**Hand-over note: visit to a table-grape growers' cooperative**

Their crews thin grape bunches and trim flowers all day. They now use household scissors, which are too broad to get between the berries, and carry a separate ruler for bunch length. They want light one-hand pruning scissors with a centimetre rule on the tool itself. They expect to take 50,000 pairs a year.

What they need:

- **Cut:** single green stalks of 1 to 4 mm with a squeeze of no more than 40 N. At least 40 mm from pivot to points, at least 28 mm of cutting edge, and points that open 22 mm or more.
- **Reach:** closed, no more than 5 mm across in either direction, 10 mm behind the points.
- **Hand:** left or right, with the thumb in one loop and three fingers in the other. Loop opening at least 55 mm long and 22 mm high at its middle. Closed, at least 3 mm between the loops where the fingers lie.
- **Rule:** zero at the points, a mark at every centimetre, up to 10 cm at least, true within 0.5 mm.
- **Strength:** a hard squeeze of 100 N, wherever it presses on the loops and whatever is between the blades, must leave nothing bent.
- **Joint:** crews don't adjust tools. It must stay snug, and the scissors must stay at the opening where they are left.
- **Surroundings:** rain, sap, −10 to 50 °C, drops of 1.5 m onto stony ground. Easy to spot in foliage.
- **Carrying:** 45 g at most. Closed, it goes into the crews' belt pouch, 170 × 95 × 12 mm inside.
- **Cost:** €3 a pair ex works, all in.

They have no preference on how it is made or by whom.

# The design

**What the brief comes down to**

The hand gives 40 N in use and 100 N at worst. Three demands pull against each other: points thin enough for a bunch, steel that survives 100 N, and a joint that stays snug with nobody to adjust it.

**1. Two crossing blades that the fingers open**

An anvil cutter sets blade and anvil side by side. Within 5 mm across, each gets about 2.5 mm of depth. Crossing blades overlap, so each can use most of the 5 mm, and bending strength goes with depth squared. An anvil also crushes the stalk.

A return spring would need a latch for the pouch and for measuring, and every squeeze would work against it. The loops already let the fingers open the tool, so at €3 both pieces go.

**2. Lever and edge**

- The points are 45.5 mm ahead of the pivot and the loop's middle is 71 mm behind it. The force ratio is 71/45.5 = 1.6 at the points and 71/13.3 = 5.3 at the heel of the edge.
- At 33° open, the points are 24 mm apart and the finger bars about 65 mm, within a hand's span. A 4 mm stalk then fits from about 17.6 mm ahead of the pivot, where 40 N becomes 40 × 71/17.6 = 161 N.
- The edge is 32 mm long and slants 4.4° to the centre line. The crossing therefore runs from heel to point as the tool closes, with the edges at 36° to each other at the heel and 11° at the points. Closed, the edges' ends have passed each other by 1.6 mm.
- A 26° bevel, 3 mm wide, thins the blade. A 60° honed facet, 0.3 mm wide seen from above, leaves a stouter edge.

**3. Keeping the edges together in either hand**

Squeezing scissors also pushes the blades sideways: together in one hand, apart in the other. Edge contact can't depend on that. Each blade is bowed 0.3 mm toward its mate, starting 5 mm ahead of the pivot. Closing springs both straight, so they press where they cross. I estimate 12 N at the heel and 7 N at the points, to be tested.

**4. A pivot that takes up its own wear**

A screw and locknut can be adjusted, but crews won't do it, and it costs more than a rivet. A plain rivet has the opposite fault. With 0.1 mm of slack across the 9 mm seat, a point can move 0.1/9 × 45.5 = 0.5 mm, most of the 0.6 mm that the two bows provide.

So a shoulder rivet fixes the front blade, and two disc springs under its head hold the rear blade up against it. Each spring is pressed from 0.55 to 0.40 mm; as they sit one on the other, both carry the same force, an estimated 95 N. The bows pry with about 50 N. The springs' friction should also hold the scissors at any opening.

The rivet carries hand and cutting force together. With 100 N on the loop's back end, 106 mm behind the pivot, and something hard at the heel, that is 100 + 100 × 106/13.3 = 897 N. Over the 3 mm stem it gives 897/7.07 = 127 MPa in shear. Annealed 304 yields in shear at about 120 MPa, so the stem relies on the hardening it gets in cold-heading; how much that adds has to be worked out before release.

**5. Steel from point to loop**

The blades are stainless 420, which hardens and stands rain. They are 2 mm strip, ground to 1.9 mm. The shank is 5.6 mm wide at its narrowest, 13 mm behind the pivot: 100 × (106 − 13)/(1.9 × 5.6²/6) = 940 MPa at worst, inside hardened steel's yield of about 1400 MPa.

Ten millimetres behind the points each blade is 4 mm wide, and the closed pair 4.8 mm. The 100 N squeeze forbids slimmer ones, as the check shows.

The tang runs 79.5 mm back, past the loop's middle, so the squeeze goes from the finger bar into steel. A black fluoropolymer coat keeps sap from sticking.

**6. Loops that are kind to fingers**

Loops cut from the same strip would press on the fingers with a 1.9 mm edge. A moulded bar is 6.5 mm thick there, with rounded flanks. Separate grips riveted to the tang would add pieces and work; at this volume a mould pays, so the plastic goes round the tang in one shot.

It is unfilled copolyester, in red so that it can be found. A glass-filled plastic would carry more, but it breaks at a smaller bend, and drops are more common than 100 N on the outside of a loop.

Both loops have the same outline, 62 mm long and 25 mm high at the middle, so either takes thumb or fingers. Closing ends on two oval stops, 51 mm behind the pivot. At 100 N they carry up to 100 × 106/50.9 = 208 N over 25 mm², or 8.3 MPa.

**7. A rule that crosses three pieces**

All marks show from one side when the tool is closed:

- 1 and 2 cm across the front blade's bevel and back chamfer
- 3, 4 and 5 cm on the front blade's outer face
- 6 and 7 cm on the rear blade's inner face, which shows beside the front shank
- 8 to 13 cm on one handle

At 2 cm the bevel and the chamfer leave only about 1.6 mm of flat, and at 1 cm none, so these two marks are lasered through the coat, which costs one more pass. They have no depth, and the model doesn't draw them. The 5 cm mark lies behind the washer, whose rim ends 1 mm short of it.

**Making it**

- **Blades:** stamped and bowed in a progressive die. The two share an outline and differ in pivot hole and marks. The marks from 3 cm on are engraved while the steel is soft; those on the rear blade run out to its edge, where a die can't coin them. Then harden, grind, coat, laser 1 and 2 cm on the front blade, and hone the edge. Holes are at least 3 mm in 2 mm strip, for the punch's sake.
- **Handles:** insert-moulded after the blades are coated, which keeps the bake away from the plastic. The mould parts at the blade's inner face and the flanks lean in from there. Pins steady the tang's end and leave a 1.6 mm hole.
- **Rivet:** stainless 304, cold-headed.
- **Bought:** washer DIN 125 B, 3.2 × 7 × 0.5; two disc springs DIN 2093 B, 8 × 4.2 × 0.3.

**Putting it together**

1. Mould each handle round its finished blade.
2. Stand the rivet on its head and drop on the disc springs, rim to rim.
3. Add the rear half, inner face up.
4. Add the front half, inner face down and opened, so that it can seat on the rivet's shoulder.
5. Add the washer, press the stack down and spread the rivet's tail.
6. Oil the pivot, check that the points close as the stops meet, and make a trial cut.

**Check against the brief**

- **Stalks of 4 mm at 40 N:** to be tested.
- **Blade reach, edge, opening:** met; 45.5, 32 and 24 mm.
- **Width near the points:** met; 4.8 × 3.8 mm.
- **Loop opening:** met; 62 × 25 mm.
- **Gap between the loops:** met; just over 4 mm, apart from the stops themselves. Ahead of the loops the bare shanks pass close together.
- **Rule:** length and marks met, with one at every centimetre from 1 to 13. Accuracy to be tested.
- **100 N squeeze:** missed in one case. On the outside of a loop the plastic should start to yield at about 70 N, in the front post. The post must be thickened into the loop, which has 7 mm of length to spare; how far has to be worked out. The model below doesn't have the thicker post, and can't be released for tooling until it does. With something uncuttable at the very points, 156 N acts there, and blades 3 mm wide would be at about their yield; a squeeze at the loop's back end, 106 mm behind the pivot, makes that 100 × 106/45.5 = 233 N, 1.49 times as much. At 4 mm they have (4/3)² = 1.78 times the strength, so they hold. Half of that extra millimetre is at the back and half at the edge; closed, each edge still lies behind the other blade's back. With the fingers on the inner bars and the load further back, it should hold if the rivet's stem does, though a squeeze behind the tang's end, on plastic alone, is to be tested.
- **Snug joint, stays put:** to be tested. Play in the hole is 0.08 mm as designed and may reach 0.13 mm with the scatter of headed shanks. A worn pivot can't be tightened by the user.
- **Rain, sap, temperature, drops:** to be tested.
- **Easy to spot:** met by the red handles.
- **Mass:** met; 37 g.
- **Pouch:** met; 152 × 86 × 7.7 mm closed.
- **€3:** not costed; pieces, tooling and assembly must be priced before tooling is ordered. The rivet, the one-shot handles, the shared blade outline and the missing return spring serve it; engraving the blades works against it, and so does the laser pass for 1 and 2 cm.

design.py (build123d, millimetres) builds the pieces and their assembly, and ends with product, the parts list, where each made piece names the folder of its shop programs. Its other words: bodies: what moves as one, the first standing still; joins: how the copies of a body hold; joints: a tree, each at 0 in the pose drawn; holds_by: the pair that keeps a setting, or hand, or load; stops: copies that meet at the end of a range; order: each copy with the way it comes from, and how far; show: about six seconds of the product at work; set: formed after fitting; yearly: how many are made in a year; spec: the ratings, loads, sizes and flows of such a product.

FILE: design.py
"""Fruit thinning scissors with a centimetre rule.

Each half is drawn closed: the pivot at the origin, the point toward +x, its loop toward +y,
the blade's flat seat on z = 0 and its steel below. The front half is turned over.
"""
from functools import cache
from itertools import accumulate
from math import cos, radians, sin, tan

from build123d import *


OPENING = 33
WIDEST = 138.9  # there is no opening stop: here each point's back meets the other handle's front horn

# Blade
STRIP_T = 2
FACE_STOCK = 0.1  # ground off the inner face
BLADE_T = STRIP_T - FACE_STOCK
POINT_X, POINT_Y = 45.5, 0.8  # front end of the edge; closed, it lies just past the centre line
EDGE_L, EDGE_SLANT = 32.2, 4.4  # the edge's length, and its degrees to the centre line
HEEL_X = POINT_X - EDGE_L
# Ahead of the flat seat it is bowed toward its mate, and drawn unsprung. Closing springs both blades straight,
# so the edges press on each other where they cross: with 12 N at the heel and 7 N at the points
BOW, BOW_X = 0.3, 5  # its rise at the point, and where it starts
BOW_R = (POINT_X - BOW_X) ** 2 / (2 * BOW)
# Corners of the blank: x, y, radius
TIP = [(HEEL_X, 3.6, 0), (POINT_X, 1.1, 0.3), (POINT_X, -0.9, 0.6), (43, -1.8, 10), (-6.2, -5.6, 1)]
SHANK_INSIDE = [(-12.7, 0.3, 1.5), (-31, 0.3, 1), (-32, 0.1, 1), (-36.7, 0.1, 1)]
TANG = [(-38.8, 4.2, 1), (-46, 4.4, 10), (-62, 6.2, 20), (-79.5, 6.8, 1.2), (-79.5, 9.6, 1.2), (-63, 11, 20),
        (-42, 8.8, 3), (-36.5, 13, 1.5), (-31.5, 9, 2)]  # its spur backs the loop's front post
SHANK_OUTSIDE = [(-26.5, 8.7, 2), (-23, 6.7, 8)]
BLANK = TIP + SHANK_INSIDE + TANG + SHANK_OUTSIDE
KEY_HOLE_D, KEY_HOLE_AT = 3, (-35.5, 7)  # the plastic runs through it and locks the tang
EDGE_ANGLE = 60  # the honed facet, which comes out 0.3 wide
BEVEL_ANGLE, BEVEL_LAND = 26, 0.4  # the 3 mm wide bevel, and the land that it leaves for the hone
BEVEL_X = 14.6  # where the wide bevel starts to run out
RUN_OUT = (-6, 6)  # the way the wheel leaves the heel
BACK_PATH, BACK_Z, BACK_ANGLE = [(0, -6.3), (47, -1)], -1.2, 33  # the chamfer along the back

# Rule, with its zero at the points. Its engraved ticks are {centimetre: (from y, to y)};
# 1 and 2 cm are lasered through the front blade's coat and have no depth to draw
TICK_PITCH = 10
FRONT_TICKS = {3: (-2.6, -0.8), 4: (-2.7, 0.6), 5: (-3.5, 3.5)}
REAR_TICKS = {6: (0.1, 4.2), 7: (0.1, 5.5)}
HANDLE_TICKS = {8: (5, 11.7), 9: (4.3, 9), 10: (5.5, 10.8), 11: (6.4, 11.1), 12: (6.4, 10.4), 13: (6.3, 9.8)}
GRAVER_D, BLADE_TICK_DEPTH = 1, 0.15
HANDLE_TICK_W, HANDLE_TICK_DEPTH, HANDLE_TICK_DRAFT = 0.8, 0.4, 30

# Handle. But for the ticks both have one shape, centred on the plane in which the blades meet
HANDLE_T, HANDLE_T_AT = 7.6, (-32, 4.5)  # at the nose
CROWN_FALL = (0.01, -0.02)  # each face's slope in x and y: it thins toward the back and the bow
# Outlines: x, y on the parting, then x, y where the flank meets the flat crown
RIM = [
    (-85, 5, -85, 6.9), (-70, 4.8, -69.9, 7.3), (-56, 3.6, -55.7, 6.4), (-45, 2.3, -44.8, 4.6), (-36, 2.1, -36.5, 4.2),  # inner bar
    (-32, 2.1, -33.4, 4.3), (-30.4, 2.3, -32.3, 4.4), (-29.3, 3.3, -31.8, 5),  # nose
    (-28.6, 6.5, -31.4, 7), (-28.3, 9.3, -31.3, 9.2), (-29.1, 11.1, -31.7, 10.6),
    (-32.5, 13.8, -34, 12.9), (-35.9, 19.8, -37.2, 19.4), (-36.3, 26, -37.6, 26.2),  # front post
    (-34.8, 29.9, -36.1, 30), (-37, 32.7, -37.3, 31.4), (-41, 32.2, -41.1, 31),  # front horn
    (-47, 34.5, -47.7, 33.3), (-59, 40.2, -59.5, 38.8), (-75, 42.9, -75, 41.4), (-88.2, 40.9, -87.8, 39.5),  # bow
    (-97.6, 38, -97.5, 36.7), (-103.6, 38.9, -103.3, 37.7), (-106, 37, -104.8, 36.6), (-105, 31.5, -103.7, 31.5),  # outer horn
    (-106, 26.5, -104.6, 26.3), (-106.7, 21.5, -105.2, 21.5), (-105.8, 16, -104.4, 16.3),  # back of the loop
    (-104.7, 11, -103.3, 11), (-106.5, 5.6, -105.1, 5.8), (-103.8, 2.4, -103.4, 4), (-97.6, 3.8, -97.9, 5.5)]  # inner horn
LOOP = [
    (-45, 27.8, -43.9, 29.2), (-58, 34.9, -57.2, 37), (-75, 38, -75, 40.2), (-88, 35.7, -88.7, 37.8),  # bow
    (-98.2, 29.8, -99.5, 31.3), (-102.1, 21.6, -104.1, 21.7), (-98.3, 11.6, -99.6, 10.3), (-91.2, 9, -91.2, 7.6),  # back
    (-78.3, 11.9, -77.9, 9.7), (-64, 13.7, -64, 10.9), (-54, 12.7, -54.4, 10.2), (-46, 11.4, -46, 9.1),  # inner bar
    (-41.4, 13, -39.8, 11.6), (-40, 18, -38.4, 18), (-41.1, 23.2, -39.6, 23.9)]  # front post
FLANK = [(0, 0), (0.13, 0.42), (0.5, 0.8), (1, 1)]  # its curve, in shares of its width and its height
STOP_X, STOP_L, STOP_H, STOP_R = -50.9, 9.8, 6, 0.4  # an oval post that ends on the centre line
STOP_T = 4.4
PIN_HOLE_D, PIN_HOLE_AT = 1.6, (-77.3, 8.2)  # left by the mould pins that steady the tang
EJECTOR_D, EJECTOR_DEPTH, EJECTORS = 3.4, 0.2, [(-39.3, 29), (-101.8, 7.5)]

# Pivot
PIVOT_HOLE_D, RIVET_HOLE_D = 4, 3  # in the rear and the front blade
SHANK_D = PIVOT_HOLE_D - 0.08
STEM_D = RIVET_HOLE_D - 0.08  # as headed; riveting swells it to fill the hole
HEAD_D, HEAD_H, HEAD_R, NECK_R = 6, 1.2, 0.4, 0.2
TAIL_D, TAIL_FLAT_D = 5, 3.3  # the spread end, which slopes from a flat to its rim
TAIL_H, TAIL_RIM_H, TAIL_R = 0.7, 0.4, 0.3
WASHER_D, WASHER_BORE, WASHER_T = 7, 3.2, 0.5  # DIN 125 B for M3
WASHER_CHAMFER = (0.45, 0.25)  # wide, high
# Two disc springs, rim to rim, hold the blades on their seats against the bow, which pries with 50 N at most.
# They have 0.5 of travel and use 0.3: 95 N, or 70 to 120 N with the rivet's shank 0.1 long or short
DISC_D, DISC_BORE, DISC_T, DISC_FREE_H = 8, 4.2, 0.3, 0.55  # DIN 2093 B 8
DISC_H = DISC_FREE_H - 0.15  # as fitted
SHANK_L = BLADE_T + 2 * DISC_H
STEM_L = BLADE_T + WASHER_T
RIVET_BASE = -SHANK_L - HEAD_H
RIVET_BODY = [(0, RIVET_BASE, 0), (HEAD_D / 2, RIVET_BASE, HEAD_R), (HEAD_D / 2, -SHANK_L, NECK_R),
              (SHANK_D / 2, -SHANK_L, NECK_R), (SHANK_D / 2, 0, 0)]  # r, z, corner radius


def bow_z(x):
    """How far the bow lifts the blade at x."""
    return (x - BOW_X) ** 2 / (2 * BOW_R)


def edge_path(heel_x, angle):
    """From beyond the point, along the edge to heel_x, and out of the blade; set out so that a facet of that angle rises with the bow."""
    front, heel = [(x, POINT_Y + (POINT_X - x) * tan(radians(EDGE_SLANT)) - bow_z(x) / tan(radians(angle)))
                   for x in (POINT_X + 1, heel_x)]
    return [front, heel, (heel[0] + RUN_OUT[0], heel[1] + RUN_OUT[1])]


# Path with the steel on its left, height of the path, angle
BEVELS = [(edge_path(BEVEL_X, BEVEL_ANGLE), -BEVEL_LAND, BEVEL_ANGLE), (BACK_PATH, BACK_Z, BACK_ANGLE)]
HONED_EDGE = (edge_path(HEEL_X, EDGE_ANGLE), 0, EDGE_ANGLE)


def ticks(spans):
    """x, from y and to y of each tick."""
    return [(POINT_X - cm * TICK_PITCH, *span) for cm, span in spans.items()]


def outline(corners):
    """A face inside rounded corners."""
    with BuildSketch() as shape:
        Polygon(*[(x, y) for x, y, _ in corners], align=None)
        for x, y, radius in corners:
            if radius:
                fillet(shape.vertices().sort_by_distance((x, y, 0))[0], radius)
    return shape.face()


def bevel(path, z, angle):
    """What the wheel takes off the outer face."""
    with BuildPart() as waste:
        Box(4 * POINT_X, POINT_X, 4 * STRIP_T)
        for start, end in zip(path, path[1:]):
            left = Vector(0, 0, 1).cross(Vector(end) - Vector(start)).normalized()
            normal = left * sin(radians(angle)) + Vector(0, 0, cos(radians(angle)))
            split(bisect_by=Plane((*start, z), z_dir=normal), keep=Keep.BOTTOM)
    return waste.part


@cache
def blade(hole_d):
    """The bowed blank with its holes and bevels."""
    start, end, rise = min(BLANK)[0] - 1, POINT_X + 1, bow_z(POINT_X + 1)
    with BuildPart() as steel:
        with BuildSketch(Plane.XZ):
            with BuildLine():
                for z in (0, -BLADE_T):
                    Line((start, z), (BOW_X, z))
                    TangentArc((BOW_X, z), (end, z + rise), tangent=(1, 0))
                Line((start, 0), (start, -BLADE_T))
                Line((end, rise), (end, rise - BLADE_T))
            make_face()
        extrude(amount=POINT_X, both=True)
        with BuildSketch():
            add(outline(BLANK[::-1]))
            Circle(hole_d / 2, mode=Mode.SUBTRACT)
            with Locations(KEY_HOLE_AT):
                Circle(KEY_HOLE_D / 2, mode=Mode.SUBTRACT)
        extrude(amount=STRIP_T, both=True, mode=Mode.INTERSECT)
        for facet in [*BEVELS, HONED_EDGE]:
            add(bevel(*facet), mode=Mode.SUBTRACT)
    return steel.part


def engraved(steel, spans, z):
    """The blade with round-bottomed ticks; z is the height of the graver's centre."""
    with BuildPart() as marked:
        add(steel)
        for x, start, end in ticks(spans):
            with BuildSketch(Plane(origin=(x, (start + end) / 2, z))):
                SlotCenterToCenter(end - start, GRAVER_D, rotation=90)
                split(bisect_by=Plane.YZ)
            revolve(axis=Axis((x, 0, z), (0, 1, 0)), mode=Mode.SUBTRACT)
    return marked.part


def make_front_blade():
    return engraved(blade(RIVET_HOLE_D), FRONT_TICKS, -BLADE_T + BLADE_TICK_DEPTH - GRAVER_D / 2)


def make_rear_blade():
    return engraved(blade(PIVOT_HOLE_D), REAR_TICKS, GRAVER_D / 2 - BLADE_TICK_DEPTH)


def crown_z(x, y):
    """Half the handle's thickness at that place."""
    return HANDLE_T / 2 + CROWN_FALL[0] * (x - HANDLE_T_AT[0]) + CROWN_FALL[1] * (y - HANDLE_T_AT[1])


def on_crown(x, y, side=1):
    """A sketch plane on the upper (1) or lower (-1) face, looking out of it."""
    return Plane((x, y, side * crown_z(x, y)), x_dir=(1, 0, side * CROWN_FALL[0]), z_dir=(-CROWN_FALL[0], -CROWN_FALL[1], side))


def flanked(rows):
    """The body inside an outline, from the parting up to the crown."""
    rim, crown = [Vector(row[:2]) for row in rows], [Vector(row[2:]) for row in rows]
    run = [0, *accumulate((b - a).length for a, b in zip(rim, rim[1:] + rim[:1]))]
    levels = []
    for wide, high in FLANK:
        plan = [a + (b - a) * wide for a, b in zip(rim, crown)]
        points = [Vector(p.X, p.Y, high * crown_z(p.X, p.Y)) for p in plan]
        levels.append(Face(Wire(Edge.make_spline(points, periodic=True, parameters=run))))
    with BuildPart() as body:
        loft(levels)
    return body.part


@cache
def grip(with_rule):
    """A handle's outer shape."""
    with BuildPart() as plastic:
        add(flanked(RIM))
        add(flanked(LOOP), mode=Mode.SUBTRACT)
        mirror(about=Plane.XY)
        with BuildSketch(Plane.XZ):
            with Locations((STOP_X, 0)):
                Ellipse(STOP_L / 2, STOP_T / 2)
        extrude(amount=-STOP_H)
        fillet(plastic.faces().sort_by(Axis.Y)[0].edges(), STOP_R)
        with Locations(PIN_HOLE_AT):
            Cylinder(PIN_HOLE_D / 2, HANDLE_T, mode=Mode.SUBTRACT)
        with BuildSketch(*[on_crown(x, y, -1) for x, y in EJECTORS]):
            Circle(EJECTOR_D / 2)
        extrude(amount=-EJECTOR_DEPTH, mode=Mode.SUBTRACT)
        if with_rule:
            for x, start, end in ticks(HANDLE_TICKS):
                with BuildSketch(on_crown(x, (start + end) / 2)):
                    SlotOverall(end - start, HANDLE_TICK_W, rotation=90)
                extrude(amount=-HANDLE_TICK_DEPTH, taper=HANDLE_TICK_DRAFT, mode=Mode.SUBTRACT)
    return plastic.part


def make_plain_handle():
    with BuildPart() as handle:
        add(grip(with_rule=False))
        add(blade(RIVET_HOLE_D), mode=Mode.SUBTRACT)
    return handle.part


def make_scale_handle():
    with BuildPart() as handle:
        add(grip(with_rule=True))
        add(blade(PIVOT_HOLE_D), mode=Mode.SUBTRACT)
    return handle.part


def revolved(profile):
    with BuildPart() as body:
        with BuildSketch(Plane.XZ):
            add(outline(profile))
        revolve(axis=Axis.Z)
    return body.part


def make_rivet():
    """With its tail spread over the washer; the shoulder is on z = 0."""
    top = STEM_L + TAIL_H
    return revolved([*RIVET_BODY, (RIVET_HOLE_D / 2, 0, 0), (RIVET_HOLE_D / 2, STEM_L, 0),
                     (TAIL_D / 2, STEM_L, 0), (TAIL_D / 2, STEM_L + TAIL_RIM_H, TAIL_R), (TAIL_FLAT_D / 2, top, 0), (0, top, 0)])


def make_washer():
    with BuildPart() as washer:
        with BuildSketch():
            Circle(WASHER_D / 2)
            Circle(WASHER_BORE / 2, mode=Mode.SUBTRACT)
        extrude(amount=WASHER_T)
        top = washer.faces().sort_by(Axis.Z)[-1]
        chamfer(top.outer_wire().edges(), *WASHER_CHAMFER, reference=top)
    return washer.part


def make_disc_spring():
    """Pressed to its fitted height, with its rim on z = 0."""
    return revolved([(DISC_BORE / 2, DISC_H - DISC_T, 0), (DISC_D / 2, 0, 0), (DISC_D / 2, DISC_T, 0), (DISC_BORE / 2, DISC_H, 0)])


PIVOT = (0, 0, -RIVET_BASE)
DISC_RIMS = Location(PIVOT) * Pos(0, 0, -BLADE_T - DISC_H)
REAR = Location(PIVOT, (0, 0, -OPENING / 2))
FRONT = Location(PIVOT, (0, 0, OPENING / 2)) * Rot(180, 0, 0)

if __name__ == "__main__":
    assembly = Compound(children=[
        FRONT * make_front_blade(),  # Front blade-1
        FRONT * make_plain_handle(),  # Plain handle-1
        REAR * make_rear_blade(),  # Rear blade-1
        REAR * make_scale_handle(),  # Scale handle-1
        Location(PIVOT) * make_rivet(),  # Rivet-1
        Location(PIVOT) * Pos(0, 0, BLADE_T) * make_washer(),  # Washer-1
        DISC_RIMS * Rot(180, 0, 0) * make_disc_spring(),  # Disc spring-1
        DISC_RIMS * make_disc_spring(),  # Disc spring-2
    ])

BLACK = "#242426 paint"  # a fluoropolymer non-stick coat, put on as a low-bake paint
RED = "#ee200c plastic"
product = {
    "name": "Fruit thinning scissors",
    "yearly": 50000,
    "pieces": {
        "Front blade": {"folder": "front_blade", "material": "stainless steel 420", "finish": BLACK},
        "Rear blade": {"folder": "rear_blade", "material": "stainless steel 420", "finish": BLACK},
        "Plain handle": {"folder": "plain_handle", "material": "copolyester", "finish": RED},
        "Scale handle": {"folder": "scale_handle", "material": "copolyester", "finish": RED},
        "Rivet": {"folder": "rivet", "material": "stainless steel 304", "finish": "blackened steel", "set": True},
        "Washer": {"bought": "chamfered washer DIN 125 B, 3.2 x 7 x 0.5", "material": "stainless steel 304", "finish": "stainless steel"},
        "Disc spring": {"bought": "disc spring DIN 2093 B, 8 x 4.2 x 0.3, free height 0.55", "material": "stainless spring steel 301",
                        "finish": "stainless steel"},
    },
    # The disc springs are only squeezed, and may turn with either half
    "bodies": {"front half": ["Front blade-1", "Plain handle-1", "Rivet-1", "Washer-1", "Disc spring-1", "Disc spring-2"],
               "rear half": ["Rear blade-1", "Scale handle-1"]},
    "joins": [["Plain handle-1", "Front blade-1", "overmould"], ["Scale handle-1", "Rear blade-1", "overmould"],
              ["Rivet-1", "Washer-1", "stake"], ["Rivet-1", "Front blade-1", "stake"]],
    "joints": [{"name": "open", "type": "hinge", "on": "front half", "moves": "rear half", "at": PIVOT, "axis": [0, 0, -1],
                "range": [-OPENING, WIDEST - OPENING], "holds_by": ["Disc spring-2", "Rear blade-1"]}],
    "stops": [{"joint": "open", "at": -OPENING, "between": ["Scale handle-1", "Plain handle-1"]},
              {"joint": "open", "at": WIDEST - OPENING, "between": ["Scale handle-1", "Front blade-1"]}],
    "order": [{"put": ["Rivet-1"]},
              {"put": ["Disc spring-1"], "from": [0, 0, 1], "travel": 10},
              {"put": ["Disc spring-2"], "from": [0, 0, 1], "travel": 10},
              {"group": "rear", "steps": [{"put": ["Rear blade-1"]}, {"put": ["Scale handle-1"], "from": [-1, 0, 0], "travel": 60}]},
              {"put": ["@rear"], "from": [0, 0, 1], "travel": 15},
              {"group": "front", "steps": [{"put": ["Front blade-1"]}, {"put": ["Plain handle-1"], "from": [-1, 0, 0], "travel": 60}]},
              {"put": ["@front"], "from": [0, 0, 1], "travel": 15},
              {"put": ["Washer-1"], "from": [0, 0, 1], "travel": 10}],  # then the tail is spread on an orbital riveter, and the pivot oiled
    "show": [{"move": {"open": -OPENING}, "seconds": 1}, {"move": {"open": 40}, "seconds": 1.5},
             {"move": {"open": -OPENING}, "seconds": 1.2}, {"move": {"open": 0}, "seconds": 0.7},
             {"move": {"open": -OPENING}, "seconds": 0.6}, {"move": {"open": 0}, "seconds": 1}],
    "spec": {"size": [144, 133, None], "grams": 37, "use": "held, outdoor, wet", "celsius": [-10, 50], "drop_mm": 1500,
             "loads": [{"joint": "open", "newtons": 100}]},
}
